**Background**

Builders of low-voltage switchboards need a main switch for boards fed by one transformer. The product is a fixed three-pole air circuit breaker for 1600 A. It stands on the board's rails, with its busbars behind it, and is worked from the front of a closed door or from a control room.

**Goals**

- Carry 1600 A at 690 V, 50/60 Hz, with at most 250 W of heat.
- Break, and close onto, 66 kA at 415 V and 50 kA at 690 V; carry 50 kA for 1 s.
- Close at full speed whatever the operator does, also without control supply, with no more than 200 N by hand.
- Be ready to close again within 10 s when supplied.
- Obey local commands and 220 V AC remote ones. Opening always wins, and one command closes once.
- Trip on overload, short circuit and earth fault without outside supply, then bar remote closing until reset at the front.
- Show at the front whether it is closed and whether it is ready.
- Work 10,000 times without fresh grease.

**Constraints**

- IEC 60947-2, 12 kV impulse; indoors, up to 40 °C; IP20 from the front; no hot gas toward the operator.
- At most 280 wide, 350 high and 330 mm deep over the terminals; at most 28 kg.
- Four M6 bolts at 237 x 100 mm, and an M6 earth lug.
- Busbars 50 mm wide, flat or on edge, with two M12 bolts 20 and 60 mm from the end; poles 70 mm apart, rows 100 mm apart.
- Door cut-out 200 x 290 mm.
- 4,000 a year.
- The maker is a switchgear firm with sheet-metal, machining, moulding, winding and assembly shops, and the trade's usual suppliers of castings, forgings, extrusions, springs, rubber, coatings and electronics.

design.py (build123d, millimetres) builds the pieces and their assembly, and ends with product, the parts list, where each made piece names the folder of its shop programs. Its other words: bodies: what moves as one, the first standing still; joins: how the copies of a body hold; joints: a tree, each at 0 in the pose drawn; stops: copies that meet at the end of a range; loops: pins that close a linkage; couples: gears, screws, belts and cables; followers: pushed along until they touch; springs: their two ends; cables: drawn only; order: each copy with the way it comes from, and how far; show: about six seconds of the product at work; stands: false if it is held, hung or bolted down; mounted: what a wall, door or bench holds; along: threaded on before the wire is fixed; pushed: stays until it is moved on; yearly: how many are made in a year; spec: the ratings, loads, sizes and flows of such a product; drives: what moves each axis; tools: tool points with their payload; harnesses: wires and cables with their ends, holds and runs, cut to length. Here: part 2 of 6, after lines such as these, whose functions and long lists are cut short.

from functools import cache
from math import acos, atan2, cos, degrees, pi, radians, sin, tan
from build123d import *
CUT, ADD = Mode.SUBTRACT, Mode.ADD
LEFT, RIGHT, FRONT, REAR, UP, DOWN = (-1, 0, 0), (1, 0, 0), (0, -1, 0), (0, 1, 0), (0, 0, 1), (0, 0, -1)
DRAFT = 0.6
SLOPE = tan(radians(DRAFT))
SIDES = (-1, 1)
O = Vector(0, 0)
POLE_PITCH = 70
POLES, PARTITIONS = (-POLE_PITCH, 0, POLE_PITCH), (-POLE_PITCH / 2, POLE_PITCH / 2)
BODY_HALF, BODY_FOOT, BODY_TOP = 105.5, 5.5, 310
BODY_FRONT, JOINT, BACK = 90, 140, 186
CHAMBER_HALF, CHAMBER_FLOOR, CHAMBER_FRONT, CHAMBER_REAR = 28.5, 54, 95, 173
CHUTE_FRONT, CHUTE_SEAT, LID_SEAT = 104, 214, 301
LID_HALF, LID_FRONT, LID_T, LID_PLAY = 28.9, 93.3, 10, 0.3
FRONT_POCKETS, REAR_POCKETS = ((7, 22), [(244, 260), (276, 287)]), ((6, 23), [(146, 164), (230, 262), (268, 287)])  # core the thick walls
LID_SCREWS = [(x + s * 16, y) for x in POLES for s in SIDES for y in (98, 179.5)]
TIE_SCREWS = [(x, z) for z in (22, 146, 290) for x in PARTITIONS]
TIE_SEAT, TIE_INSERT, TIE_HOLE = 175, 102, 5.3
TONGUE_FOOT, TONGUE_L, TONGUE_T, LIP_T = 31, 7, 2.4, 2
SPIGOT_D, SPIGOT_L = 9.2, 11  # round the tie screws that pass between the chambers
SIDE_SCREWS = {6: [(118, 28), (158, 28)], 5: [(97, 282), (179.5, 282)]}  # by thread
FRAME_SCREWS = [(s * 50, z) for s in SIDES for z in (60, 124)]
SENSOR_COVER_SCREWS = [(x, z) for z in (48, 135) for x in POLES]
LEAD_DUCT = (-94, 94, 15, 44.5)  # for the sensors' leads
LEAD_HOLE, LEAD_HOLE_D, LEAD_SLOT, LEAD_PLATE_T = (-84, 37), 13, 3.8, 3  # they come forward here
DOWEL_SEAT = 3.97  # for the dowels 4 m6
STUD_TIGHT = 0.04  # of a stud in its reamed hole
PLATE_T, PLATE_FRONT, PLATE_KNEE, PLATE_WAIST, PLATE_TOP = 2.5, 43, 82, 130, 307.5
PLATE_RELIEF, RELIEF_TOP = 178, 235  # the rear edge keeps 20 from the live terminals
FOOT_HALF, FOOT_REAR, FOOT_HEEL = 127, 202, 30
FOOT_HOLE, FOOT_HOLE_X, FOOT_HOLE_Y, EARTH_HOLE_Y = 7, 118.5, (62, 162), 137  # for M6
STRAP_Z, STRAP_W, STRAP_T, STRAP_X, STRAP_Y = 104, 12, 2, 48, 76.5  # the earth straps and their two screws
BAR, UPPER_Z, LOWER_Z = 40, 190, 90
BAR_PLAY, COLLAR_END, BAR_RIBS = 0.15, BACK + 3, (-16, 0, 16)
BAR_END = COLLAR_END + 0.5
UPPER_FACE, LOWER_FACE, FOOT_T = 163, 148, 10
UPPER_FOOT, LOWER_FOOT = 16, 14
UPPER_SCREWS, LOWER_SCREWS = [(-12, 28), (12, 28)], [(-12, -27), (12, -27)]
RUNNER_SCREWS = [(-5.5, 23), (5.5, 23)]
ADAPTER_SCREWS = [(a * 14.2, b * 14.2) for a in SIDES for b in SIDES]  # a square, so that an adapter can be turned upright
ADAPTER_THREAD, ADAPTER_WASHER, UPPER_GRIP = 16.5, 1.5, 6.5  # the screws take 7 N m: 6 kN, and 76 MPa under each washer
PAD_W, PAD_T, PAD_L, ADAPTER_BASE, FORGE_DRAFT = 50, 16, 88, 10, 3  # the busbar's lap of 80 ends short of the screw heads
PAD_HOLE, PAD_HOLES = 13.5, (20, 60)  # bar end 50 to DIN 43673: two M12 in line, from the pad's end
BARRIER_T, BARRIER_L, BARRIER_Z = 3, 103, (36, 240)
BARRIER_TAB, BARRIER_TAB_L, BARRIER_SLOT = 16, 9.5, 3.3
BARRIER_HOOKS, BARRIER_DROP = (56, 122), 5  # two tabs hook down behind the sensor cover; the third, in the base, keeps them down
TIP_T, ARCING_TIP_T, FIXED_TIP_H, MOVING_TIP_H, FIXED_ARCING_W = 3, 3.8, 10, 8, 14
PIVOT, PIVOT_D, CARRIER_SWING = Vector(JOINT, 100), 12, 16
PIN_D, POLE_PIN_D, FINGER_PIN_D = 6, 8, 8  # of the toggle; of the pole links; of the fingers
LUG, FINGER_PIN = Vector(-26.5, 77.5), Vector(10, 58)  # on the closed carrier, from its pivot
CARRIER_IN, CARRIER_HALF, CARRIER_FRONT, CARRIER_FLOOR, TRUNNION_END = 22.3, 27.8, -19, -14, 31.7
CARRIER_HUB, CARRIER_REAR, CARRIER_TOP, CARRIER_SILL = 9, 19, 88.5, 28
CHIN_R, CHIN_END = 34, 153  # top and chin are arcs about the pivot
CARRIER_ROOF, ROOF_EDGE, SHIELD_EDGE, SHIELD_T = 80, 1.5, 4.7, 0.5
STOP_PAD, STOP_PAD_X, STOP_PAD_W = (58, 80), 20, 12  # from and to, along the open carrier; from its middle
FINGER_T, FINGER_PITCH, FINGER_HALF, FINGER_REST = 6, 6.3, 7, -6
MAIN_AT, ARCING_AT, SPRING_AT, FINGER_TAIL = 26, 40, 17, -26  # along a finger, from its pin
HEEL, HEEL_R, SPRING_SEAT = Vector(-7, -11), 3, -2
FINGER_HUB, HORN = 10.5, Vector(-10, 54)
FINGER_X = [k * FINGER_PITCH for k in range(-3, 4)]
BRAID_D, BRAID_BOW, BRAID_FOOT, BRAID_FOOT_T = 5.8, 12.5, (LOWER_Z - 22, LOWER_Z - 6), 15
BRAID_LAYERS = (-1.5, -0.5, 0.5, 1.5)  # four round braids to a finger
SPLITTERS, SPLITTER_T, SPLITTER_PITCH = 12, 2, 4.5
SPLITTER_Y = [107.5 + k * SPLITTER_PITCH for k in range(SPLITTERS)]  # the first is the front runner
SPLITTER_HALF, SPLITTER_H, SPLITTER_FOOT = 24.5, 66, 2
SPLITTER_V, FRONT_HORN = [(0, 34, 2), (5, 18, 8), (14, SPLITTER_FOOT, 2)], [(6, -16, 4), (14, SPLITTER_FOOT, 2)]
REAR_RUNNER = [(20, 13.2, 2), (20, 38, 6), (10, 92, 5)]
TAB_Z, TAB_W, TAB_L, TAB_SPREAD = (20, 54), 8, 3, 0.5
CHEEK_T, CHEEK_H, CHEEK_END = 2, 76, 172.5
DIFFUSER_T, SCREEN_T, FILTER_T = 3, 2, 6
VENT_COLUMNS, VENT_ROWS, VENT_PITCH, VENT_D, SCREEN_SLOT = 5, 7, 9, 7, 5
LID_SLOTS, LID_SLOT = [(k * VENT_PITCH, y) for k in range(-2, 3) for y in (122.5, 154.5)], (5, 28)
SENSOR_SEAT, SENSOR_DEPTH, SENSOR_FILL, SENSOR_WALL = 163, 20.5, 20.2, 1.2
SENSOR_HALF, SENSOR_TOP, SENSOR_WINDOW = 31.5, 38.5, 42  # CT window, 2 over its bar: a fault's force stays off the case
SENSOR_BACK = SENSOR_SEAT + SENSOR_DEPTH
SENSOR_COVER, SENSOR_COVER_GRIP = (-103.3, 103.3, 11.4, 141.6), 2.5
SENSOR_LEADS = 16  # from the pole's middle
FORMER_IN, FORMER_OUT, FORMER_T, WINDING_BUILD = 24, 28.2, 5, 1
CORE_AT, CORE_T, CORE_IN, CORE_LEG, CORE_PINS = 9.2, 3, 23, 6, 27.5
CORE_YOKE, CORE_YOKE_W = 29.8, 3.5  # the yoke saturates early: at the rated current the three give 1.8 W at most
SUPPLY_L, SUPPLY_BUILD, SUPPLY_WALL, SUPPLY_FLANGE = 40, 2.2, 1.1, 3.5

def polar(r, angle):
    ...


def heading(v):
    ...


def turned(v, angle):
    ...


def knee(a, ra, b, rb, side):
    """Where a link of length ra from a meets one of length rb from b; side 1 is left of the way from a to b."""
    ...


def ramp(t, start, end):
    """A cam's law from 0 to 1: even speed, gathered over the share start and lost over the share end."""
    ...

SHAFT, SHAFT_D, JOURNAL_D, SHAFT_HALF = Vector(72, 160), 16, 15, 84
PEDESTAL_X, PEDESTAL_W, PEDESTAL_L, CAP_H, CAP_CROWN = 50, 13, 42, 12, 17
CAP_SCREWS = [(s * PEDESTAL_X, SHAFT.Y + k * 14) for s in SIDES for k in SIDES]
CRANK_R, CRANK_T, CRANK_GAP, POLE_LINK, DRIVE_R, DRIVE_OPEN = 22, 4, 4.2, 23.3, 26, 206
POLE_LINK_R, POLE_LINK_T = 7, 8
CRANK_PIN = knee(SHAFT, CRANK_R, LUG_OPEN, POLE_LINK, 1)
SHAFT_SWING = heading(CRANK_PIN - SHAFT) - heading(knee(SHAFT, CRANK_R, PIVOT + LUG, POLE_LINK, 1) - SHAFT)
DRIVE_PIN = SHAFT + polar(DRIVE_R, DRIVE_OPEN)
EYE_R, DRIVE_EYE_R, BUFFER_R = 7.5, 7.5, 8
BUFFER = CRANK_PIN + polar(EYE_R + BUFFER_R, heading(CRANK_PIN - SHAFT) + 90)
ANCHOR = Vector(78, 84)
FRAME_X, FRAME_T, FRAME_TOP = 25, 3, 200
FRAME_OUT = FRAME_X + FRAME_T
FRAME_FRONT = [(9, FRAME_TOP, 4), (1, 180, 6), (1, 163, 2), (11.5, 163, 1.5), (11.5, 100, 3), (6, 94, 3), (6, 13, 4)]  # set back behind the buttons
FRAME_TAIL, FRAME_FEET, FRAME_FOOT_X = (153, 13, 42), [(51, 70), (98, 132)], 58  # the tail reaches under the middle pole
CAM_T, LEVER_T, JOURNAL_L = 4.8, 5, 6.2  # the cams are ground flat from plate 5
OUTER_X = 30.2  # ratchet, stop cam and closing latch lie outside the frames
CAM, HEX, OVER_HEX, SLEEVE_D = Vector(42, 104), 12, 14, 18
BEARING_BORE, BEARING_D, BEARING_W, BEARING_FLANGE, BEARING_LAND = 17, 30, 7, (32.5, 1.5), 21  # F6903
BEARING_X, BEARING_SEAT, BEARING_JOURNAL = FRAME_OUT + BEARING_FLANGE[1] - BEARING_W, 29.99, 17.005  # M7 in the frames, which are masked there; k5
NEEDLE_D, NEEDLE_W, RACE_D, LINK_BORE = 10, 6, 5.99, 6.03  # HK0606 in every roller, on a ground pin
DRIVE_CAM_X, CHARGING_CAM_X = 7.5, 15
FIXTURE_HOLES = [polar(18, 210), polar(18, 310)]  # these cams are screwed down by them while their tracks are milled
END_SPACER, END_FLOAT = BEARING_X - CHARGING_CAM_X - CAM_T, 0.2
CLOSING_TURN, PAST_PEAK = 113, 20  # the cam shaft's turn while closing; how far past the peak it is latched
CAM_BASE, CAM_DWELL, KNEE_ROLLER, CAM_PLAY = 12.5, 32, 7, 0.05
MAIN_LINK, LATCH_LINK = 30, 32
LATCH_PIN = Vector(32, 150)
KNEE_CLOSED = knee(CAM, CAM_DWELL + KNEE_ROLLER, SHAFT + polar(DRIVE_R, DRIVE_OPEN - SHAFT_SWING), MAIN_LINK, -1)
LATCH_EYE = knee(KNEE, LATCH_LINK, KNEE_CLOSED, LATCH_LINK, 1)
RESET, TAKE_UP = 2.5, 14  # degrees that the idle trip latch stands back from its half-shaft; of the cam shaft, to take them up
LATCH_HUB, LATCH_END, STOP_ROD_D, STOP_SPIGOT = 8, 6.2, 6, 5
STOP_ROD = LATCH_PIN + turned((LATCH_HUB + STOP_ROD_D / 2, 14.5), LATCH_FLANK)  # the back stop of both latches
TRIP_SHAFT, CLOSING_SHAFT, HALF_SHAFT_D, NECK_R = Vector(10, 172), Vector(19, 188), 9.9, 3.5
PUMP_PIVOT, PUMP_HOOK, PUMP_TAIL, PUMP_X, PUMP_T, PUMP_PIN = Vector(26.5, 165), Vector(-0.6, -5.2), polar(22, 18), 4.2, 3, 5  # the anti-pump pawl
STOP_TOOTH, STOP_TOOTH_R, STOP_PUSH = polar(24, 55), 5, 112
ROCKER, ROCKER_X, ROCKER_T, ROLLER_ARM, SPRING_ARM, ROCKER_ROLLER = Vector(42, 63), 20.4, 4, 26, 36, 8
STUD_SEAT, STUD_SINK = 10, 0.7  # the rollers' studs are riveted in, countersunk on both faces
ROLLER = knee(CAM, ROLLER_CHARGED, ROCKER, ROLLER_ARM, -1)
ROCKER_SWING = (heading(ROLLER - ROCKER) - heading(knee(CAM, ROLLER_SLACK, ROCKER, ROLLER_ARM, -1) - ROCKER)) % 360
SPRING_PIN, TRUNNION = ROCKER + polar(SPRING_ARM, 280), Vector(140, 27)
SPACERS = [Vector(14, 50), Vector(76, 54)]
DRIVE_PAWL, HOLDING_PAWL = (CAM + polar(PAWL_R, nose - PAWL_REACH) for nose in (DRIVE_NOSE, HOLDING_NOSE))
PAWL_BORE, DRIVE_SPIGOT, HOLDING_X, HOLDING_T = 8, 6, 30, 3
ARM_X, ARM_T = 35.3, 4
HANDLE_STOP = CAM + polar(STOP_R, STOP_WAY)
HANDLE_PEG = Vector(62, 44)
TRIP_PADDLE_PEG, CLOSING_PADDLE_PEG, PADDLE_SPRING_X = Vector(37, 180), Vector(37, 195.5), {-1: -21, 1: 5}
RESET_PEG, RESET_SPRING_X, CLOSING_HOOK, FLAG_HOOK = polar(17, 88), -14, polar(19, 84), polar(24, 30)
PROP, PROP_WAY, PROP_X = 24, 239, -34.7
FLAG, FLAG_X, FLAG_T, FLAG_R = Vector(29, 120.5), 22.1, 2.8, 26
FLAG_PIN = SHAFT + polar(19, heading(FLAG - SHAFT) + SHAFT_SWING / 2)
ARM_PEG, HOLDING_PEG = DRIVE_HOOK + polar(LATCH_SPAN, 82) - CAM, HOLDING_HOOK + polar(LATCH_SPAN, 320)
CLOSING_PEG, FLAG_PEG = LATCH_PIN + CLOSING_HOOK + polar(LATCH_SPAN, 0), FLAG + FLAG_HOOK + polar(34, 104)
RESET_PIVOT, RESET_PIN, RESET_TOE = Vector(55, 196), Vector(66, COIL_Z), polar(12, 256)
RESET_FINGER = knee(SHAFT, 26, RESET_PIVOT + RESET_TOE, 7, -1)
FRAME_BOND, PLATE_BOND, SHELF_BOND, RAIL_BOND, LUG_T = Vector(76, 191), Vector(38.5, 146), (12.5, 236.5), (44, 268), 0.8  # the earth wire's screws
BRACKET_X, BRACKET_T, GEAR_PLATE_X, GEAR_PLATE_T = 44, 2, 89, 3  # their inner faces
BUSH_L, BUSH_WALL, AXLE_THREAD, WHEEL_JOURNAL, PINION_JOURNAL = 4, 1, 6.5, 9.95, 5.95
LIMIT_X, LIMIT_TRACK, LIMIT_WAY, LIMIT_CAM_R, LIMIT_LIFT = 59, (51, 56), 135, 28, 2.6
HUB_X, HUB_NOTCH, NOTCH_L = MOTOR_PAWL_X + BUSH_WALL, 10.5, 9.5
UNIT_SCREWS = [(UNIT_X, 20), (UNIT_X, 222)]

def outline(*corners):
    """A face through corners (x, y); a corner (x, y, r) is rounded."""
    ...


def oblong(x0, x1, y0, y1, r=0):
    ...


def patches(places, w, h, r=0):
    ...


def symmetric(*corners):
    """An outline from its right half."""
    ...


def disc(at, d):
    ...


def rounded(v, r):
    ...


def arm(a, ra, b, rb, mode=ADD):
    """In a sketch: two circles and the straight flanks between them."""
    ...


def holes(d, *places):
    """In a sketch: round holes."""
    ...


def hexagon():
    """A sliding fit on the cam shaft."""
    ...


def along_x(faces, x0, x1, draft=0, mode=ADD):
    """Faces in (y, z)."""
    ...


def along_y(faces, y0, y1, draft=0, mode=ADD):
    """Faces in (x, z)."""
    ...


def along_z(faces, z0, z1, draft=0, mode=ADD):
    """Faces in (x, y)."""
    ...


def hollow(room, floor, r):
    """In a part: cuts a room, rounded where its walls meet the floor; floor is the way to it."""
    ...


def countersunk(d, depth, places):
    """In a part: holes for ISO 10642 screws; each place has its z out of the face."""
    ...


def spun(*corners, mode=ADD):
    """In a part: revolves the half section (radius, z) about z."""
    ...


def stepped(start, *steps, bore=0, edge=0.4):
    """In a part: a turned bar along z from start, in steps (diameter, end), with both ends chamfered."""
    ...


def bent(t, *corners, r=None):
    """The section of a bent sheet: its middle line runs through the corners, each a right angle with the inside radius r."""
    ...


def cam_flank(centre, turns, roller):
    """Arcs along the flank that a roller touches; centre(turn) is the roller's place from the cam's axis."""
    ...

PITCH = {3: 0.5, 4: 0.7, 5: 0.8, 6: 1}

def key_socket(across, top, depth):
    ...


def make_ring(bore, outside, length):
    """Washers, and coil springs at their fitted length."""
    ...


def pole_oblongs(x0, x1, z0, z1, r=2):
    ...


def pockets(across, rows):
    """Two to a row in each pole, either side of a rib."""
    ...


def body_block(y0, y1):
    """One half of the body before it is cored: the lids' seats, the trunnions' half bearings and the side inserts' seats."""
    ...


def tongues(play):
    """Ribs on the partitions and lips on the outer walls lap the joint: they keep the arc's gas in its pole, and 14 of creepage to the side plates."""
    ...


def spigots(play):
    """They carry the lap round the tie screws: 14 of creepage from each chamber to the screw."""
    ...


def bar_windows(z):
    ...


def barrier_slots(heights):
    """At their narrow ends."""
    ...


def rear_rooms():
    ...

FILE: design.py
def make_rear_base():
    lid, (left, right, low, high) = SENSOR_BACK, SENSOR_COVER
    with BuildPart() as base:
        body_block(JOINT, BACK)
        along_y(patches([(0, UPPER_Z)], 2 * POLE_PITCH + BAR + 16, BAR + 5, 3), BACK, COLLAR_END, 2)  # collar round the upper bars
        add(rear_rooms(), mode=CUT)
        along_y(barrier_slots([UPPER_Z]) + barrier_slots(BARRIER_HOOKS), COLLAR_END - BARRIER_TAB_L - 0.3, COLLAR_END, -DRAFT, CUT)
        along_y(spigots(0.2), JOINT, JOINT + SPIGOT_L + 0.3, DRAFT, CUT)
        along_y(tongues(0.25), JOINT, JOINT + TONGUE_L + 0.3, 1, CUT)
        along_y(oblong(left - 0.2, right + 0.2, low - 0.2, high + 0.2, 3), BACK, lid, 2, CUT)  # seat of the sensor cover
        along_y(pole_oblongs(-SENSOR_HALF - 0.3, SENSOR_HALF + 0.3, LOWER_Z - SENSOR_HALF - 2, LOWER_Z + SENSOR_TOP + 0.3, 3), lid, SENSOR_SEAT, DRAFT, CUT)
        along_y(oblong(*LEAD_DUCT, 3), lid, TIE_SEAT, 1, CUT)
        along_y(pole_oblongs(SENSOR_LEADS - 9, SENSOR_LEADS + 9, 38, 62, 0), lid, TIE_SEAT, 1, CUT)
        along_y(pockets(*REAR_POCKETS), BACK, BACK - 8, 2, CUT)
        upper = [(x + a, UPPER_Z + b) for x in POLES for a, b in UPPER_SCREWS]
        along_y([disc(p, 9.6) for p in TIE_SCREWS], BACK, TIE_SEAT, DRAFT, CUT)
        along_y([disc(p, 6.2) for p in TIE_SCREWS], JOINT, TIE_SEAT, DRAFT, CUT)
        along_y([disc(p, 10) for p in upper], BACK, CHAMBER_REAR + UPPER_GRIP, 1, CUT)
        along_y([disc(p, 5.6) for p in upper], CHAMBER_REAR + UPPER_GRIP, CHAMBER_REAR, DRAFT, CUT)
        countersunk(5, 6, [Location((x + a, SENSOR_SEAT, LOWER_Z + b), (-90, 0, 0)) for x in POLES for a, b in LOWER_SCREWS])
        along_y([disc(p, 2.5) for p in SENSOR_COVER_SCREWS], lid, lid - 8, mode=CUT)
    return base.part


def side_plate(hand):
    """Plate and foot in one; the left foot has the earth hole."""
    outside, front, rear = BODY_HALF + PLATE_T, BODY_FRONT + 0.5, BACK + 1
    with BuildPart() as plate:
        along_y(bent(PLATE_T, (outside - PLATE_T / 2, PLATE_TOP), (outside - PLATE_T / 2, PLATE_T / 2), (FOOT_HALF, PLATE_T / 2)), PLATE_FRONT, FOOT_REAR)
        relief = [(PLATE_RELIEF, FOOT_HEEL + FOOT_REAR - PLATE_RELIEF, 5), (PLATE_RELIEF, RELIEF_TOP, 5), (rear, RELIEF_TOP + rear - PLATE_RELIEF, 5)]
        head = [(rear, PLATE_TOP, 3), (front, PLATE_TOP, 3), (front, PLATE_WAIST, 5), (PLATE_FRONT, PLATE_KNEE, 2)]
        along_x(outline((PLATE_FRONT, 0), (FOOT_REAR, 0), (FOOT_REAR, FOOT_HEEL, 5), *relief, *head), BODY_HALF, FOOT_HALF, mode=Mode.INTERSECT)
        fillet(plate.edges().filter_by(Axis.Z).group_by(Axis.X)[-1], 3)
        along_z([disc((FOOT_HOLE_X, y), FOOT_HOLE) for y in FOOT_HOLE_Y + (EARTH_HOLE_Y,) * (hand < 0)], 0, PLATE_T, mode=CUT)
        along_x([disc(p, 1.1 * d) for d, places in SIDE_SCREWS.items() for p in places], BODY_HALF, outside, mode=CUT)
        along_x(disc((STRAP_Y, STRAP_Z), 4), BODY_HALF, outside, mode=CUT)
        if hand < 0:
            mirror(about=Plane.YZ, mode=Mode.REPLACE)
    return plate.part


def make_left_side_plate():
    return side_plate(-1)


def make_right_side_plate():
    return side_plate(1)


def make_earth_strap():
    """Bonds a mechanism frame to its side plate, and so both to the earth bolt in the left foot."""
    y, x = BODY_FRONT - FRAME_T - STRAP_T / 2, BODY_HALF - STRAP_T / 2
    with BuildPart() as strap:
        along_z(bent(STRAP_T, (STRAP_X - STRAP_W / 2, y), (x, y), (x, STRAP_Y - STRAP_W / 2), r=1), -STRAP_W / 2, STRAP_W / 2)
        fillet(strap.edges().filter_by(Axis.Y).group_by(Axis.X)[0] + strap.edges().filter_by(Axis.X).group_by(Axis.Y)[0], 2)
        along_y(disc((STRAP_X, 0), 4.5), y - STRAP_T, y + STRAP_T, mode=CUT)
        along_x(disc((STRAP_Y, 0), 4.5), x - STRAP_T, x + STRAP_T, mode=CUT)
    return strap.part


def make_lead_plate():
    """Shuts the hole through which the sensors' plugs are threaded, and grips their leads in its slot."""
    leads = Vector(LEAD_HOLE)
    with BuildPart() as plate:
        with BuildSketch():
            arm(UNIT_SCREWS[0], 7, leads, 10)
            arm(leads, LEAD_SLOT / 2, leads + Vector(-12, 0), LEAD_SLOT / 4, CUT)
            holes(4.2, UNIT_SCREWS[0])
        extrude(amount=LEAD_PLATE_T)
    return plate.part


# ======== Current path
def tapped_hole(d, depth):
    """The room of a blind tapped hole along z, with the tap drill's run-out and point."""
    core, end = (d - PITCH[d]) / 2, depth + 2 * PITCH[d]
    return spun((0, 0), (d / 2, 0), (d / 2, depth), (core, depth), (core, end), (0, end + core * tan(radians(20))), mode=Mode.PRIVATE)


def conductor_bar(face, foot, screws):
    """In a part: a bar through the rear wall, with a foot (up or down) that bears on the wall's inside."""
    s = BAR / 2 * foot / abs(foot)
    along_x(outline((face, -s), (BAR_END, -s), (BAR_END, s), (face + FOOT_T, s), (face + FOOT_T, s + foot), (face, s + foot)), -BAR / 2, BAR / 2)
    with Locations(*[Location((x, BAR_END, z), (90, 0, 0)) for x, z in ADAPTER_SCREWS]):
        add(tapped_hole(6, ADAPTER_THREAD), mode=CUT)
    along_y([disc(p, 5) for p in screws], face, face + FOOT_T, mode=CUT)


def make_upper_conductor():
    with BuildPart() as conductor:
        conductor_bar(UPPER_FACE, UPPER_FOOT, UPPER_SCREWS)
        along_y([disc(p, 4) for p in RUNNER_SCREWS], UPPER_FACE, UPPER_FACE + FOOT_T, mode=CUT)
    return conductor.part


def make_lower_conductor():
    with BuildPart() as conductor:
        conductor_bar(LOWER_FACE, -LOWER_FOOT, LOWER_SCREWS)
    return conductor.part


def adapter_body(stock):
    """In a part: base and pad, with the forging's draft round the rim; stock is left on the faces that are milled."""
    end, root, flank = ADAPTER_BASE + PAD_L, ADAPTER_BASE + stock, PAD_T / 2 + stock
    half = [(-2 * stock, BAR / 2), (root, BAR / 2, stock), (root + stock, flank, 3 * stock), (end, flank)]
    along_x(outline(*half, *[(c[0], -c[1], *c[2:]) for c in reversed(half)]), -PAD_W / 2, PAD_W / 2)
    rim = symmetric((PAD_W / 2, -2), (PAD_W / 2, end, 3))
    extrude(rim, BAR / 2, both=True, taper=FORGE_DRAFT, mode=Mode.INTERSECT)


def make_terminal_adapter():
    with BuildPart() as adapter:
        adapter_body(0)
        along_y([disc(p, 6.6) for p in ADAPTER_SCREWS], 0, ADAPTER_BASE, mode=CUT)
        along_z([disc((0, ADAPTER_BASE + PAD_L - y), PAD_HOLE) for y in PAD_HOLES], -PAD_T / 2, PAD_T / 2, mode=CUT)
    return adapter.part


def make_phase_barrier():
    """Stands between the terminals of two poles, and reaches past their ends."""
    (low, high), half, throat = BARRIER_Z, BARRIER_TAB / 2, SENSOR_BACK - COLLAR_END - 0.2
    tab = lambda z: [(0, z + half), (-BARRIER_TAB_L, z + half, 1.5), (-BARRIER_TAB_L, z - half, 1.5)]
    hooks = [c for z in reversed(BARRIER_HOOKS) for c in (*tab(z), (throat, z - half, 1.5), (throat, z - half + BARRIER_DROP), (0, z - half + BARRIER_DROP))]
    with BuildPart() as barrier:
        with BuildSketch():
            add(outline((0, low, 1.5), (BARRIER_L, low, 8), (BARRIER_L, high, 8), (0, high, 1.5), *tab(UPPER_Z), (0, UPPER_Z - half), *hooks))
        extrude(amount=BARRIER_T)
    return barrier.part


def fixed_tip(width):
    with BuildPart() as tip:
        along_z(patches([(0, 0)], width, FIXED_TIP_H, 1), 0, TIP_T)
        chamfer(tip.edges().group_by(Axis.Z)[-1], 0.4)
    return tip.part


def make_fixed_contact():
    return fixed_tip(FINGER_X[-1] * 2 + FINGER_T)


def make_fixed_arcing_tip():
    return fixed_tip(FIXED_ARCING_W)


def moving_tip(thick):
    """Crowned, so that it rolls and wipes on the fixed contact."""
    rim, half = thick - 0.3, MOVING_TIP_H / 2
    with BuildPart() as tip:
        with BuildSketch():
            with BuildLine():
                Polyline((rim, half), (0, half), (0, -half), (rim, -half))
                ThreePointArc((rim, -half), (thick, 0), (rim, half))
            make_face()
        extrude(amount=FINGER_T / 2 - 0.2, both=True)
    return tip.part


def make_main_tip():
    return moving_tip(TIP_T)


def make_arcing_tip():
    return moving_tip(ARCING_TIP_T)


def finger(tip_at, horn=None):
    with BuildPart() as part:
        with BuildSketch():
            add(outline((-FINGER_HALF, FINGER_TAIL, 1), (FINGER_HALF, FINGER_TAIL, 1), (FINGER_HALF, tip_at + 6, 1.5), (-2, tip_at + 6, 3), (-FINGER_HALF, MAIN_AT, 3)))
            arm(HEEL, HEEL_R, HEEL + Vector(4, 0), HEEL_R + 1)  # rests on the carrier's rib while the pole is open
            add(Rot(Z=-FINGER_REST) * oblong(-12, SPRING_SEAT, SPRING_AT - 3.5, CARRIER_ROOF - FINGER_PIN.Y + 1.5, 0.6), mode=CUT)
            Circle(FINGER_HUB)  # keeps the copper's section beside the pin
            if horn:
                arm((2, tip_at + 3), 4.5, horn, 3)
            holes(FINGER_PIN_D + 0.1, O)
        extrude(amount=FINGER_T / 2, both=True)
    return part.part


def make_main_finger():
    return finger(MAIN_AT)


def make_arcing_finger():
    return finger(ARCING_AT, HORN)  # the arc's root runs off the tip, along the horn to the front runner


FINGER_AT, FINGER_TURN = PIVOT + turned(FINGER_PIN, CARRIER_SWING), CARRIER_SWING + FINGER_REST


def on_finger(u, w):
    return FINGER_AT + turned((u, w), FINGER_TURN)


def make_braid():
    """The foot into which a pole's 28 braids are compacted."""
    (low, high), half, front = BRAID_FOOT, FINGER_X[-1] + FINGER_T / 2, LOWER_FACE - BRAID_FOOT_T
    with BuildPart() as braid:
        along_x(outline((front, high), (front, high - 3, 4), (front + 5, high - 8, 4), (front + 5, low, 1), (LOWER_FACE, low), (LOWER_FACE, high)), -half, half)
    return braid.part


def braid_way(body, x, layer):
    """A braid's free length, bowed for slack, from the foot to the finger's tail, to which it is butt-welded."""
    squeezed = layer / BRAID_LAYERS[-1] * (FINGER_HALF - BRAID_D / 2)
    return [["frame", (x, LOWER_FACE - BRAID_FOOT_T / 2 + squeezed, BRAID_FOOT[1]), UP], ["frame", (x, LOWER_FACE - BRAID_BOW + layer * BRAID_D, PIVOT.Y + 3), UP],
            [body, at(x, on_finger(squeezed, FINGER_TAIL)), at(0, polar(1, 90 + FINGER_TURN))]]


def carrier_room():
    """Between the cheeks, open to the rear; below the front wall it runs right through."""
    with BuildPart() as room:
        along_y(oblong(-CARRIER_IN, CARRIER_IN, -20, CARRIER_ROOF + 20 * SLOPE), 20, -CHIN_R, DRAFT)
        along_y(oblong(-CARRIER_IN, CARRIER_IN, 70, 95), 20, ROOF_EDGE, DRAFT)  # the fingers pass behind the roof
        rib = FINGER_PIN + turned(HEEL, FINGER_REST) - Vector(HEEL_R, 0)
        rest = [(CARRIER_FLOOR, rib.Y - 3), (rib.X, rib.Y - 2.5), (rib.X, rib.Y + 2.5), (CARRIER_FLOOR, rib.Y + 3)]  # for the fingers' heels
        lip = polar(CHIN_R, CHIN_END)
        wall = outline((-CHIN_R - 1, lip.Y - 0.2), (lip.X + 6, lip.Y), (CARRIER_FLOOR, CARRIER_SILL - 2), *rest, (CARRIER_FLOOR, CARRIER_TOP), (-CHIN_R - 1, CARRIER_TOP))
        along_x(wall, -30, 30, mode=CUT)
        along_y([disc((x, FINGER_PIN.Y + SPRING_AT), 3.1) for x in FINGER_X], CARRIER_FLOOR, CARRIER_FLOOR + 8, 1.5, CUT)  # pegs for the springs
    return room.part


def make_carrier():
    with BuildPart() as carrier:
        with BuildSketch(Plane.YZ):
            top = [(3, CARRIER_TOP + 1), (CARRIER_FRONT, CARRIER_TOP + 1)]
            add(outline((-CARRIER_HUB, 0), (CARRIER_HUB, 0), (CARRIER_REAR, FINGER_PIN.Y - 10, 8), (CARRIER_REAR, FINGER_PIN.Y + 8, 8), *top, (CARRIER_FRONT, CARRIER_SILL - 2)))
            Circle(CARRIER_TOP, mode=Mode.INTERSECT)
            lip = polar(CHIN_R, CHIN_END)
            add(disc(O, 2 * CHIN_R) & outline((-CARRIER_HUB, 0), (0, CHIN_R), (-CHIN_R - 1, CHIN_R), (-CHIN_R - 1, lip.Y - 0.2), (lip.X + 6, lip.Y)))
            Circle(CARRIER_HUB)
        extrude(amount=CARRIER_HALF, both=True)
        along_z(symmetric((CARRIER_HALF - 30 * SLOPE, -30), (CARRIER_HALF, 0), (CARRIER_HALF - 30 * SLOPE, 30)), -20, 100, mode=Mode.INTERSECT)
        along_x(disc(O, PIVOT_D - 0.25), -TRUNNION_END, TRUNNION_END)
        add(carrier_room(), mode=CUT)
        nose, near, far = LUG.X - POLE_LINK_R, CRANK_GAP, CRANK_GAP + 6.1
        lug = outline((CARRIER_FRONT + 2, LUG.Y - 12), (CARRIER_FRONT + 2, LUG.Y + 7.2), (nose, LUG.Y + 6.9, 6.5), (nose, LUG.Y - 5.5, 6.5))
        for s in SIDES:
            cheek = along_z(outline((s * near, CARRIER_FRONT + 2), (s * far, CARRIER_FRONT + 2), (s * (far - 0.2), nose - 1), (s * (near + 0.2), nose - 1)), 60, 90, mode=Mode.PRIVATE)
            add(cheek & along_x(lug, -CARRIER_HALF, CARRIER_HALF, mode=Mode.PRIVATE))
        along_x([disc(FINGER_PIN, FINGER_PIN_D), disc(LUG, POLE_PIN_D)], -CARRIER_HALF, CARRIER_HALF, mode=CUT)
    return carrier.part


def make_spring_shield():
    """Reaches from under the carrier's roof into the fingers' notches, and keeps the arc's spatter off the springs."""
    with BuildPart() as shield:
        along_z(oblong(0.8 - CARRIER_IN, CARRIER_IN - 0.8, CARRIER_FLOOR + 0.5, SHIELD_EDGE, 1), 0, -SHIELD_T)
    return shield.part


def make_stop_pad():
    """Two to a pole, on the chamber's front wall: they take the opening carrier's blow."""
    low, high = (on_carrier(CARRIER_FRONT, w) for w in STOP_PAD)
    with BuildPart() as pad:
        along_x(outline((CHAMBER_FRONT, low.Y - 0.5), rounded(low, 1), rounded(high, 1), (CHAMBER_FRONT, high.Y + 0.5)), -STOP_PAD_W / 2, STOP_PAD_W / 2)
    return pad.part


def make_pole_link():
    half = POLE_LINK_T / 2
    with BuildPart() as link:
        with BuildSketch():
            arm(O, POLE_LINK_R, (POLE_LINK, 0), POLE_LINK_R)
        extrude(amount=half, both=True, taper=1)
        for s in SIDES:
            along_z(oblong(8.5, POLE_LINK - 8.5, -2.5, 2.5, 1.5), s * half, s * (half - 1.5), 3, CUT)
            along_z([disc((x, 0), POLE_PIN_D + 0.2) for x in (0, POLE_LINK)], s * half, 0, DRAFT, CUT)
    return link.part


# ======== Arc chutes
def chute_plate(notch, staked=True):
    """A plate with two tabs a side, which are spread over the cheeks; notch is the right half of its lower edge."""
    head = TAB_W / 2 + TAB_SPREAD
    tab = [(0, TAB_W / 2), *([(CHEEK_T, TAB_W / 2), (CHEEK_T, head), (TAB_L - 0.15, head, 0.5)] if staked else [(TAB_L, TAB_W / 2, 0.9)])]
    tabs = [(SPLITTER_HALF + c[0], z + s * c[1], *c[2:]) for z in TAB_Z for s in SIDES for c in tab[::-s]]
    with BuildPart() as plate:
        with BuildSketch():
            add(symmetric(*notch, (SPLITTER_HALF, SPLITTER_FOOT, 1.5), *tabs, (SPLITTER_HALF, SPLITTER_FOOT + SPLITTER_H, 2)))
        extrude(amount=SPLITTER_T)
    return plate.part


def make_splitter_plate():
    return chute_plate(SPLITTER_V)  # the V draws the arc in


def make_front_runner():
    return chute_plate(FRONT_HORN)  # the horn takes the arc's root from the arcing finger


def make_rear_runner():
    with BuildPart() as runner:
        with BuildSketch():
            add(symmetric(*REAR_RUNNER))
        extrude(amount=TIP_T)
        countersunk(4, TIP_T, [(x, z, TIP_T) for x, z in RUNNER_SCREWS])  # flush, so that the arc's root runs on
    return runner.part


def make_chute_cheek():
    with BuildPart() as cheek:
        with BuildSketch():
            add(oblong(CHUTE_FRONT + 0.5, CHEEK_END, 0, CHEEK_H, 1.5))
            with Locations(*[(y, z) for y in SPLITTER_Y for z in TAB_Z]):
                Rectangle(SPLITTER_T + 0.1, TAB_W + 0.1, mode=CUT)
        extrude(amount=CHEEK_T)
    return cheek.part


def chute_mouth():
    return oblong(0.8 - CHAMBER_HALF, CHAMBER_HALF - 0.8, CHUTE_FRONT + 0.3, CHAMBER_REAR - 0.3, 1.5)


def make_diffuser():
    with BuildPart() as diffuser:
        with BuildSketch():
            add(chute_mouth())
            with Locations(chute_mouth().center()), GridLocations(VENT_PITCH, VENT_PITCH, VENT_COLUMNS, VENT_ROWS):
                Circle(VENT_D / 2, mode=CUT)
        extrude(amount=DIFFUSER_T)
    return diffuser.part


def make_screen():
    """Its narrow slots pass the gas, and keep the arc off the wire cloth."""
    with BuildPart() as screen:
        with BuildSketch():
            add(chute_mouth())
            with Locations(chute_mouth().center()), GridLocations(0, VENT_PITCH, 1, VENT_ROWS):
                SlotOverall(VENT_COLUMNS * VENT_PITCH, SCREEN_SLOT, mode=CUT)
        extrude(amount=SCREEN_T)
    return screen.part


def make_filter():
    with BuildPart() as pad:
        along_z(chute_mouth(), 0, FILTER_T)
    return pad.part


def make_chute_lid():
    """A grating whose bars span from screw to screw: 8 MPa for each bar of the arc's pressure."""
    screws = [p for p in LID_SCREWS if abs(p[0]) < LID_HALF]
    with BuildPart() as lid:
        along_z(oblong(-LID_HALF, LID_HALF, LID_FRONT, BACK, 2), 0, LID_T, 1)
        along_z(patches(LID_SLOTS, *LID_SLOT, 2), 0, LID_T, 1, CUT)
        along_z([disc(p, 4.6) for p in screws], LID_T, 0, DRAFT, CUT)
    return lid.part


# ======== Current sensors: z runs from the case's floor to the rear
def square(half, r=0):
    return oblong(-half, half, -half, half, r)


def sensor_room():
    inside = SENSOR_HALF - SENSOR_WALL
    with BuildPart() as room:
        along_z(oblong(-inside, inside, -inside, SENSOR_TOP - SENSOR_WALL, 2), SENSOR_DEPTH, SENSOR_WALL, DRAFT)
        along_z(square(SENSOR_WINDOW / 2 + 1.4, 2.2), SENSOR_WALL, SENSOR_DEPTH, DRAFT, CUT)
        fillet(room.edges().group_by(Axis.Z)[0], 0.5)
        along_z([disc((a * CORE_PINS, b * CORE_PINS), 1.8) for a in SIDES for b in SIDES], SENSOR_WALL, CORE_AT, DRAFT, CUT)  # the core lies on them while the resin sets
    return room.part


def make_sensor_case():
    with BuildPart() as case:
        along_z(oblong(-SENSOR_HALF, SENSOR_HALF, -SENSOR_HALF, SENSOR_TOP, 3.2), SENSOR_DEPTH, 0, DRAFT)
        add(sensor_room(), mode=CUT)
        along_z(square(SENSOR_WINDOW / 2 + 0.2, 1), 0, SENSOR_DEPTH, DRAFT, CUT)
        along_z(Pos(-SENSOR_LEADS, -SENSOR_HALF) * square(3.3), SENSOR_DEPTH, SENSOR_DEPTH - 4, 2, CUT)  # the leads fill this notch
    return case.part


def measuring_ring(build):
    """In a part: the former's ring, grown by the winding's build."""
    low = SENSOR_WALL + WINDING_BUILD
    along_z(square(FORMER_OUT + build, 8.5 + build) - square(FORMER_IN - build, 4 - build), low - build, low + FORMER_T + build)


def make_coil_former():
    with BuildPart() as former:
        measuring_ring(0)
    return former.part


def make_measuring_winding():
    with BuildPart() as winding:
        measuring_ring(WINDING_BUILD)
        add(make_coil_former(), mode=CUT)
        along_z(disc((-SENSOR_LEADS, -26), 2), SENSOR_WALL + 3, SENSOR_DEPTH, mode=CUT)  # its ends are led out here
    return winding.part


def make_sensor_core():
    """A U; the yoke laps both its legs."""
    outside, top = CORE_IN + CORE_LEG, CORE_YOKE + CORE_YOKE_W / 2
    with BuildPart() as core:
        with BuildSketch(Plane.XY.offset(CORE_AT)):
            add(symmetric((outside, -outside, 3), (outside, top)))
            add(oblong(-CORE_IN, CORE_IN, -CORE_IN, top + 2, 1), mode=CUT)
        extrude(amount=CORE_T)
    return core.part


def round_yoke(build, r):
    """The yoke's section, grown all round."""
    return patches([(CORE_YOKE, CORE_AT + 1.5 * CORE_T)], CORE_YOKE_W + 2 * build, CORE_T + 2 * build, r)


def make_sensor_yoke():
    with BuildPart() as yoke:
        along_x(round_yoke(0, 0), -CORE_IN - CORE_LEG, CORE_IN + CORE_LEG)
    return yoke.part


def make_supply_bobbin():
    half = SUPPLY_L / 2
    with BuildPart() as part:
        along_x(round_yoke(SUPPLY_WALL, SUPPLY_WALL), -half, half)
        for s in SIDES:
            along_x(round_yoke(SUPPLY_FLANGE, SUPPLY_FLANGE), s * half, s * (half + 1))
        for s in SIDES:
            along_x(round_yoke(0.1, 0.1), 0, s * (half + 1), -DRAFT, CUT)
    return part.part


def make_supply_winding():
    half, outside = SUPPLY_L / 2, SUPPLY_WALL + SUPPLY_BUILD
    with BuildPart() as winding:
        along_x(round_yoke(outside, outside), -half, half)
        along_x(round_yoke(SUPPLY_WALL, SUPPLY_WALL), -half, half, mode=CUT)
    return winding.part


def make_sensor_potting():
    """Casts both windings shut, under 1.7 of resin; their ends run in it to the leads' notch."""
    half, coil = SUPPLY_L / 2, SUPPLY_WALL + SUPPLY_BUILD
    with BuildPart() as potting:
        add(sensor_room())
        split(bisect_by=Plane.XY.offset(SENSOR_FILL), keep=Keep.BOTTOM)
        along_x(round_yoke(coil, coil), -half, half, mode=CUT)
        for s in SIDES:
            along_x(round_yoke(SUPPLY_FLANGE, SUPPLY_FLANGE), s * half, s * (half + 1), mode=CUT)
        for inside in (make_measuring_winding(), make_coil_former(), make_sensor_core(), make_sensor_yoke()):
            add(inside, mode=CUT)
    return potting.part


def make_sensor_cover():
    """Shuts the sensors in and ties the three lower bars together, so that a fault's forces cancel in it."""
    with BuildPart() as cover:
        along_y(oblong(*SENSOR_COVER, 3), SENSOR_BACK, COLLAR_END, 1)
        along_y(bar_windows(LOWER_Z), SENSOR_BACK, COLLAR_END, -DRAFT, CUT)
        along_y(barrier_slots([z + BARRIER_DROP for z in BARRIER_HOOKS]), SENSOR_BACK, COLLAR_END, -DRAFT, CUT)
        along_y([disc(p, 3.3) for p in SENSOR_COVER_SCREWS], COLLAR_END, SENSOR_BACK, DRAFT, CUT)
        for p in SENSOR_COVER_SCREWS:
            hollow(along_y(disc(p, 7.5), COLLAR_END, SENSOR_BACK + SENSOR_COVER_GRIP, 2, Mode.PRIVATE), FRONT, 0.7)
    return cover.part


# ======== Pins, rollers and studs
def groove_steps(d, groove, at):
    """Steps of a bar that ends in a groove for a DIN 6799 clip."""
    wide = {2.3: 0.7, 4: 0.8, 6: 0.8, 8: 1.1, 9: 1.2}[groove]
    return (d, at), (groove, at + wide), (d, at + wide + (2 if groove >= 8 else 1))


def headed_pin(d, grip, groove, play=0.1):
    with BuildPart() as pin:
        stepped(-1.5, (d + 3, 0), *groove_steps(d - play, groove, grip), edge=0.3)
    return pin.part


CRANK_GRIP, KNEE_GRIP, EYE_GRIP = CRANK_GAP + CRANK_T + 0.1, 12.4, 5.3  # from the middle to head and clip
LATCH_HEAD = -OUTER_X - LEVER_T - 0.1


def make_link_pin():
    return headed_pin(PIN_D, 2 * CRANK_GRIP, 4)


def make_crank_pin():
    return headed_pin(POLE_PIN_D, 2 * CRANK_GRIP, 6)


def make_knee_pin():
    return headed_pin(PIN_D, 2 * KNEE_GRIP, 4, PIN_D - RACE_D)


def make_eye_pin():
    return headed_pin(PIN_D, 2 * EYE_GRIP, 4)


def make_rocker_pin():
    return headed_pin(10, 2 * FRAME_OUT + 0.2, 8)


def make_latch_pin():
    with BuildPart() as pin:
        stepped(LATCH_HEAD - 1.5, (11, LATCH_HEAD), *groove_steps(7.9, 6, FRAME_OUT + 0.1), edge=0.3)
    return pin.part


def make_latch_spacer():
    """Two keep the trip latch in the middle, so that its pin needs no groove where it bends most."""
    return sleeve(8, 9.6, FRAME_X - 2.2)


def stud(head, d, grip, plate=FRAME_T, play=0.1, tight=STUD_TIGHT):
    """Pressed into a reamed hole up to its shoulder, which lies at z = 0."""
    with BuildPart() as part:
        stepped(0.1 - plate, (d - 1 + tight, 0), (d - play, grip), (head, grip + 1.2), edge=0.3)
    return part.part


def make_stud():
    return stud(9, PIN_D, LEVER_T + 0.2)


def make_pawl_stud():
    return stud(9, PIN_D, LEVER_T + 0.2, LIMIT_TRACK[1] - LIMIT_TRACK[0], tight=0.03)


def rocker_stud(*tail):
    """The race of a needle bearing, on a thick foot that fills the rocker plate."""
    foot, race, clip = STUD_SEAT / 2 - 0.015, RACE_D / 2, NEEDLE_W + 0.2
    with BuildPart() as part:
        spun(*tail, (foot, -STUD_SINK), (foot + STUD_SINK, 0), (race, 0), (race, clip), (2, clip), (2, clip + 0.8), (race, clip + 0.8), (race, clip + 1.3), (race - 0.2, clip + 1.5), (0, clip + 1.5))
    return part.part


def make_rocker_stud():
    foot = STUD_SEAT / 2 - 0.015
    return rocker_stud((0, -ROCKER_T), (foot + STUD_SINK, -ROCKER_T), (foot, STUD_SINK - ROCKER_T))


def holding_stud(tail):
    """Its broad collar takes the tilt of the pawl's blow off the hole; z runs from the frame's inner face."""
    with BuildPart() as part:
        stepped(-tail, (PAWL_BORE - 0.03, FRAME_T), (16, HOLDING_X - 0.1 - FRAME_X), *groove_steps(PAWL_BORE - 0.1, 6, HOLDING_X + HOLDING_T + 0.1 - FRAME_X), edge=0.2)
    return part.part


def make_holding_stud():
    """Riveted flush into a countersink, as the rocker passes behind it."""
    foot = PAWL_BORE / 2 - 0.015
    with BuildPart() as part:
        add(holding_stud(0))
        spun((0, 0), (foot + STUD_SINK, 0), (foot, STUD_SINK), (0, STUD_SINK))
    return part.part


def drive_stud(start, *head):
    with BuildPart() as part:
        stepped(start - ARM_T, *head, (DRIVE_SPIGOT - 0.03, 0), (PAWL_BORE - 0.1, LEVER_T + 0.2), (11, LEVER_T + 1.4), edge=0.2)
    return part.part


def make_drive_stud():
    """A shouldered rivet in the handle's arm."""
    return drive_stud(-0.8, (7.6, -ARM_T))

def make_flag_stud():
    return stud(8, 5, FLAG_T + 0.3)


def sleeve(bore, outside, length):
    with BuildPart() as part:
        stepped(0, (outside, length), bore=bore, edge=0.3)
    return part.part


def make_spring_bush():
    """Turns on a link pin; an opening spring's hook lies in its groove."""
    half = CRANK_GAP - 0.2
    with BuildPart() as bush:
        stepped(-half, (13, -1), (8.5, 1), (13, half), bore=PIN_D, edge=0.3)
    return bush.part


def make_knee_roller():
    return sleeve(NEEDLE_D, 2 * KNEE_ROLLER, KNEE_GRIP - EYE_GRIP - 0.1)


def make_rocker_roller():
    return sleeve(NEEDLE_D, 2 * ROCKER_ROLLER, NEEDLE_W)


def make_middle_spacer():
    return sleeve(OVER_HEX, SLEEVE_D, 2 * DRIVE_CAM_X)


def make_cam_spacer():
    return sleeve(OVER_HEX, SLEEVE_D, CHARGING_CAM_X - DRIVE_CAM_X - CAM_T)


def make_end_spacer():
    return sleeve(OVER_HEX, SLEEVE_D, END_SPACER - END_FLOAT)


# ======== Pole shaft
def make_pole_shaft():
    near, far = PEDESTAL_X - PEDESTAL_W / 2 - 0.2, PEDESTAL_X + PEDESTAL_W / 2 + 0.2
    with BuildPart() as shaft:
        stepped(-SHAFT_HALF, (SHAFT_D, -far), (JOURNAL_D - 0.2, -near), (SHAFT_D, near), (JOURNAL_D - 0.2, far), (SHAFT_D, SHAFT_HALF), edge=1)
    return shaft.part


def make_pole_crank():
    with BuildPart() as crank:
        with BuildSketch():
            Circle(12.5)
            arm(O, EYE_R, CRANK_PIN - SHAFT, EYE_R)
            arm(O, EYE_R, DRIVE_PIN - SHAFT, DRIVE_EYE_R)
            holes(SHAFT_D + 0.1, O)
            holes(POLE_PIN_D, CRANK_PIN - SHAFT)
            holes(PIN_D, DRIVE_PIN - SHAFT)
        extrude(amount=CRANK_T)
    return crank.part


def make_interlock_lever():
    """Closed, its prop stands over the closing latch; opening, its finger resets the trip actuator."""
    with BuildPart() as lever:
        with BuildSketch():
            Circle(12)
            arm(O, 7, polar(PROP, PROP_WAY + SHAFT_SWING), 5)
            arm(O, 3.5, RESET_FINGER - SHAFT, 3.5)
            holes(SHAFT_D + 0.1, O)
        extrude(amount=CRANK_T)
    return lever.part


def make_flag_lever():
    with BuildPart() as lever:
        with BuildSketch():
            arm(O, 12, FLAG_PIN - SHAFT, 5)
            holes(SHAFT_D + 0.1, O)
            holes(DOWEL_SEAT, FLAG_PIN - SHAFT)
        extrude(amount=CRANK_T)
    return lever.part


def cap_section():
    half = PEDESTAL_L / 2 - 0.2
    return Rot(Z=90) * symmetric((half, 0, 0.5), (half, CAP_H, 2), (9, CAP_H, 1), (6.5, CAP_CROWN, 3)) - disc(O, JOURNAL_D)


def make_bearing_cap():
    with BuildPart() as cap:
        along_x(cap_section(), -PEDESTAL_W / 2, PEDESTAL_W / 2)
        along_y([disc((0, z - SHAFT.Y), 5.5) for _, z in CAP_SCREWS[:2]], 0, -CAP_H, mode=CUT)
    return cap.part


# ======== Mechanism frames
def frame_holes(hand):
    """The reamed holes of a frame, by diameter."""
    left = {8: [LATCH_PIN], 7: [BUFFER], 5: [TRIP_SHAFT, RESET_PIVOT, STOP_ROD], 3: [TRIP_PADDLE_PEG, CLOSING_PEG]}
    right = {8: [LATCH_PIN, HOLDING_PAWL], 7: [BUFFER, HANDLE_STOP], 5: [TRIP_SHAFT, STOP_ROD], 3: [CLOSING_PADDLE_PEG, FLAG_PEG, HOLDING_PEG, HANDLE_PEG]}
    return {BEARING_SEAT: [CAM], 12: [TRUNNION], 10: [ROCKER, ANCHOR, CLOSING_SHAFT], 4: [FLAG], **(left if hand < 0 else right)}


def mechanism_frame(hand):
    rear, middle, foot = BODY_FRONT - 2 * FRAME_T, FRAME_X + FRAME_T / 2, BODY_FRONT - FRAME_T / 2
    end, low, high = FRAME_TAIL
    anchor = [(rear, ANCHOR.Y - 10), (rear + 3, ANCHOR.Y - 7), (rear + 3, ANCHOR.Y + 7), (rear, ANCHOR.Y + 10)]
    with BuildPart() as frame:
        along_x(outline(*FRAME_FRONT, (end, low, 6), (end, high, 6), (rear, high, 3), *anchor, (rear, FRAME_TOP, 3)), FRAME_X, FRAME_OUT)
        for span in FRAME_FEET:
            along_z(bent(FRAME_T, (middle, rear - 4), (middle, foot), (FRAME_FOOT_X, foot)), *span)
        fillet(frame.edges().filter_by(Axis.Y).group_by(Axis.X)[-1], 3)
        along_y([disc(p, 6.6) for p in FRAME_SCREWS[2:]], BODY_FRONT - FRAME_T, BODY_FRONT, mode=CUT)
        along_y(disc((STRAP_X, STRAP_Z), 4), BODY_FRONT - FRAME_T, BODY_FRONT, mode=CUT)
        access = {11: [DRIVE_PIN]} if hand < 0 else {4: [FLAG, FRAME_BOND]}  # the main link's pin goes in through the left frame
        with BuildSketch(Plane.YZ.offset(FRAME_X)):
            arm(SHAFT, SHAFT_D / 2 + 1.5, (BODY_FRONT, SHAFT.Y), SHAFT_D / 2 + 1.5)
            for d, places in {**frame_holes(hand), 5.5: SPACERS, **access}.items():
                with Locations(*places):
                    Circle(d / 2)
        extrude(amount=FRAME_T, mode=CUT)
        if hand < 0:
            mirror(about=Plane.YZ, mode=Mode.REPLACE)
    return frame.part


def make_left_frame():
    return mechanism_frame(-1)


def make_right_frame():
    with BuildPart() as frame:
        add(mechanism_frame(1))
        with Locations(side(FRAME_X, HOLDING_PAWL, way=-1)):
            CounterSinkHole(PAWL_BORE / 2, PAWL_BORE / 2 + STUD_SINK, FRAME_T, 90)
    return frame.part


def make_buffer_rod():
    with BuildPart() as rod:  # the groove takes the eye of the trip latch's spring
        stepped(-FRAME_OUT + 0.1, (6.95, -FRAME_X), (9, RESET_SPRING_X - 0.55), (8, RESET_SPRING_X + 0.55), (9, FRAME_X), (6.95, FRAME_OUT - 0.1))
    return rod.part


def make_stop_rod():
    """Its long end stands in the closing latch's eye; the groove takes the anti-pump pawl's spring."""
    groove = PUMP_X + PUMP_T / 2
    with BuildPart() as rod:
        stepped(-OUTER_X - LEVER_T - 0.5, (STOP_SPIGOT - 0.05, -FRAME_X), (STOP_ROD_D, groove - 0.4), (5, groove + 0.4), (STOP_ROD_D, FRAME_X), (STOP_SPIGOT - 0.05, FRAME_OUT - 0.1), edge=0.3)
    return rod.part


def make_buffer():
    return make_ring(8.5, 2 * BUFFER_R, 18)


def make_anchor_rod():
    grooves = [(-POLE_PITCH - 1, 2), (-FRAME_X + 0.1, 1.1), (FRAME_X - 1.2, 1.1), (POLE_PITCH - 1, 2)]  # for the opening springs and two clips
    with BuildPart() as rod:
        stepped(-POLE_PITCH - 4, *[step for start, wide in grooves for step in ((9.9, start), (8, start + wide))], (9.9, GEAR_PLATE_X))
        add(Pos(0, 0, GEAR_PLATE_X) * Rot(X=180) * tapped_hole(4, AXLE_THREAD), mode=CUT)  # ties the gear plate to the mechanism
    return rod.part


# ======== Cam shaft
CAM_SHAFT_ENDS, CAM_CLIPS = (-39, HUB_X + BUSH_L + 1), (-OUTER_X - CAM_T - 1.2, 41.4)


def cam_shaft_turning():
    """Chamfers, clip grooves and the motor wheel's journal, on a round over the hexagon's corners."""
    with BuildPart() as shaft:
        stepped(CAM_SHAFT_ENDS[0], *[step for at in CAM_CLIPS for step in ((OVER_HEX, at), (9, at + 1.2))], (OVER_HEX, LIMIT_TRACK[1]), (WHEEL_JOURNAL, CAM_SHAFT_ENDS[1]), edge=1.2)
    return shaft.part


def make_cam_shaft():
    with BuildPart() as shaft:
        with BuildSketch(Plane.XY.offset(CAM_SHAFT_ENDS[0])):
            RegularPolygon(HEX / 2, 6, major_radius=False)
        extrude(amount=CAM_SHAFT_ENDS[1] - CAM_SHAFT_ENDS[0])
        add(cam_shaft_turning(), mode=Mode.INTERSECT)
    return shaft.part


def make_journal_sleeve():
    """Turns with the hexagon shaft in the handle's arm."""
    with BuildPart() as journal:
        spun((0, 0), (11, 0), (11, 2), (SLEEVE_D / 2 - 0.06, 2), (SLEEVE_D / 2 - 0.06, JOURNAL_L), (0, JOURNAL_L))
        with BuildSketch():
            RegularPolygon(HEX / 2 + 0.05, 6, major_radius=False)
        extrude(amount=JOURNAL_L, mode=CUT)
    return journal.part


def make_bearing_sleeve():
    """Seats a ball bearing on the hexagon; its collar bears on the inner ring."""
    end = OUTER_X - BEARING_X
    with BuildPart() as seat:
        stepped(0, (BEARING_LAND, end - BEARING_W), (BEARING_JOURNAL, end), edge=0.2)
        key_socket(HEX + 0.1, end, end)
    return seat.part


def latch_lag(turn):
    """How far the trip latch still stands back from its half-shaft."""
    return RESET * (1 - ramp(turn / TAKE_UP, 0.5, 0.5))


def latch_eye(swing):
    return LATCH_PIN + turned(LATCH_EYE - LATCH_PIN, swing)


def knee_at(turn):
    """The poles keep their speed to the end: they are home 3 ms after the arcing tips touch, before a fault's current has risen."""
    share = (turn - 3) / (CLOSING_TURN - 8)
    closed = 0.2 * ramp(share / 0.65, 0.2, 0.2) + 0.8 * ramp(share, 0.1, 0.15)
    pin = SHAFT + polar(DRIVE_R, DRIVE_OPEN - SHAFT_SWING * closed)
    return knee(latch_eye(-latch_lag(turn)), LATCH_LINK, pin, MAIN_LINK, -1) - CAM


def make_drive_cam():
    """Lifts the toggle's knee; its dwell holds the poles closed all the while the spring is charged again."""
    rise = cam_flank(knee_at, [CLOSING_TURN * k / 40 for k in range(41)], KNEE_ROLLER + CAM_PLAY)
    start, end, cliff = rise[0] @ 0, rise[-1] @ 1, polar(CAM_DWELL - CAM_PLAY, heading(KNEE_CLOSED - CAM) - 6)
    pocket = start + polar(KNEE_ROLLER + 2.5, heading(start))
    wall = knee(pocket, KNEE_ROLLER + 2.5, (pocket + cliff) / 2, (cliff - pocket).length / 2, 1)
    with BuildPart() as cam:
        with BuildSketch():
            with BuildLine():
                add(rise)
                ThreePointArc(end, polar(CAM_DWELL - CAM_PLAY, 200), cliff)
                Line(cliff, wall)
                RadiusArc(start, wall, KNEE_ROLLER + 2.5)
            make_face()
            add(hexagon(), mode=CUT)
            holes(6, *FIXTURE_HOLES)
        extrude(amount=CAM_T)
    return cam.part


def roller_at(turn):
    """The rocker's roller: it sinks only 0.2 from the peak to the latch, falls fastest where the contacts are pressed, and is lifted over the rest of the turn."""
    fall = CLOSING_TURN + PAST_PEAK
    fallen = lambda t: 0.12 * ramp(t / fall, 0.1, 0.1) + 0.88 * ramp((t - PAST_PEAK) / CLOSING_TURN, 0.55, 0.2) if t < fall else 1 - ramp((t - fall) / (360 - fall), 0.05, 0.2)
    swing = ROCKER_SWING * (fallen((turn + PAST_PEAK) % 360) - fallen(PAST_PEAK))
    return ROCKER + turned(ROLLER - ROCKER, -swing) - CAM


def make_charging_cam():
    with BuildPart() as cam:
        with BuildSketch():
            add(Face(Wire(cam_flank(roller_at, [360 - 3 * k for k in range(121)], ROCKER_ROLLER))))
            add(hexagon(), mode=CUT)
            holes(6, *FIXTURE_HOLES)
        extrude(amount=CAM_T, dir=(0, 0, 1))
    return cam.part


def make_stop_cam():
    with BuildPart() as cam:
        with BuildSketch():
            arm(O, 13, STOP_TOOTH, STOP_TOOTH_R)
            add(hexagon(), mode=CUT)
        extrude(amount=CAM_T)
    return cam.part
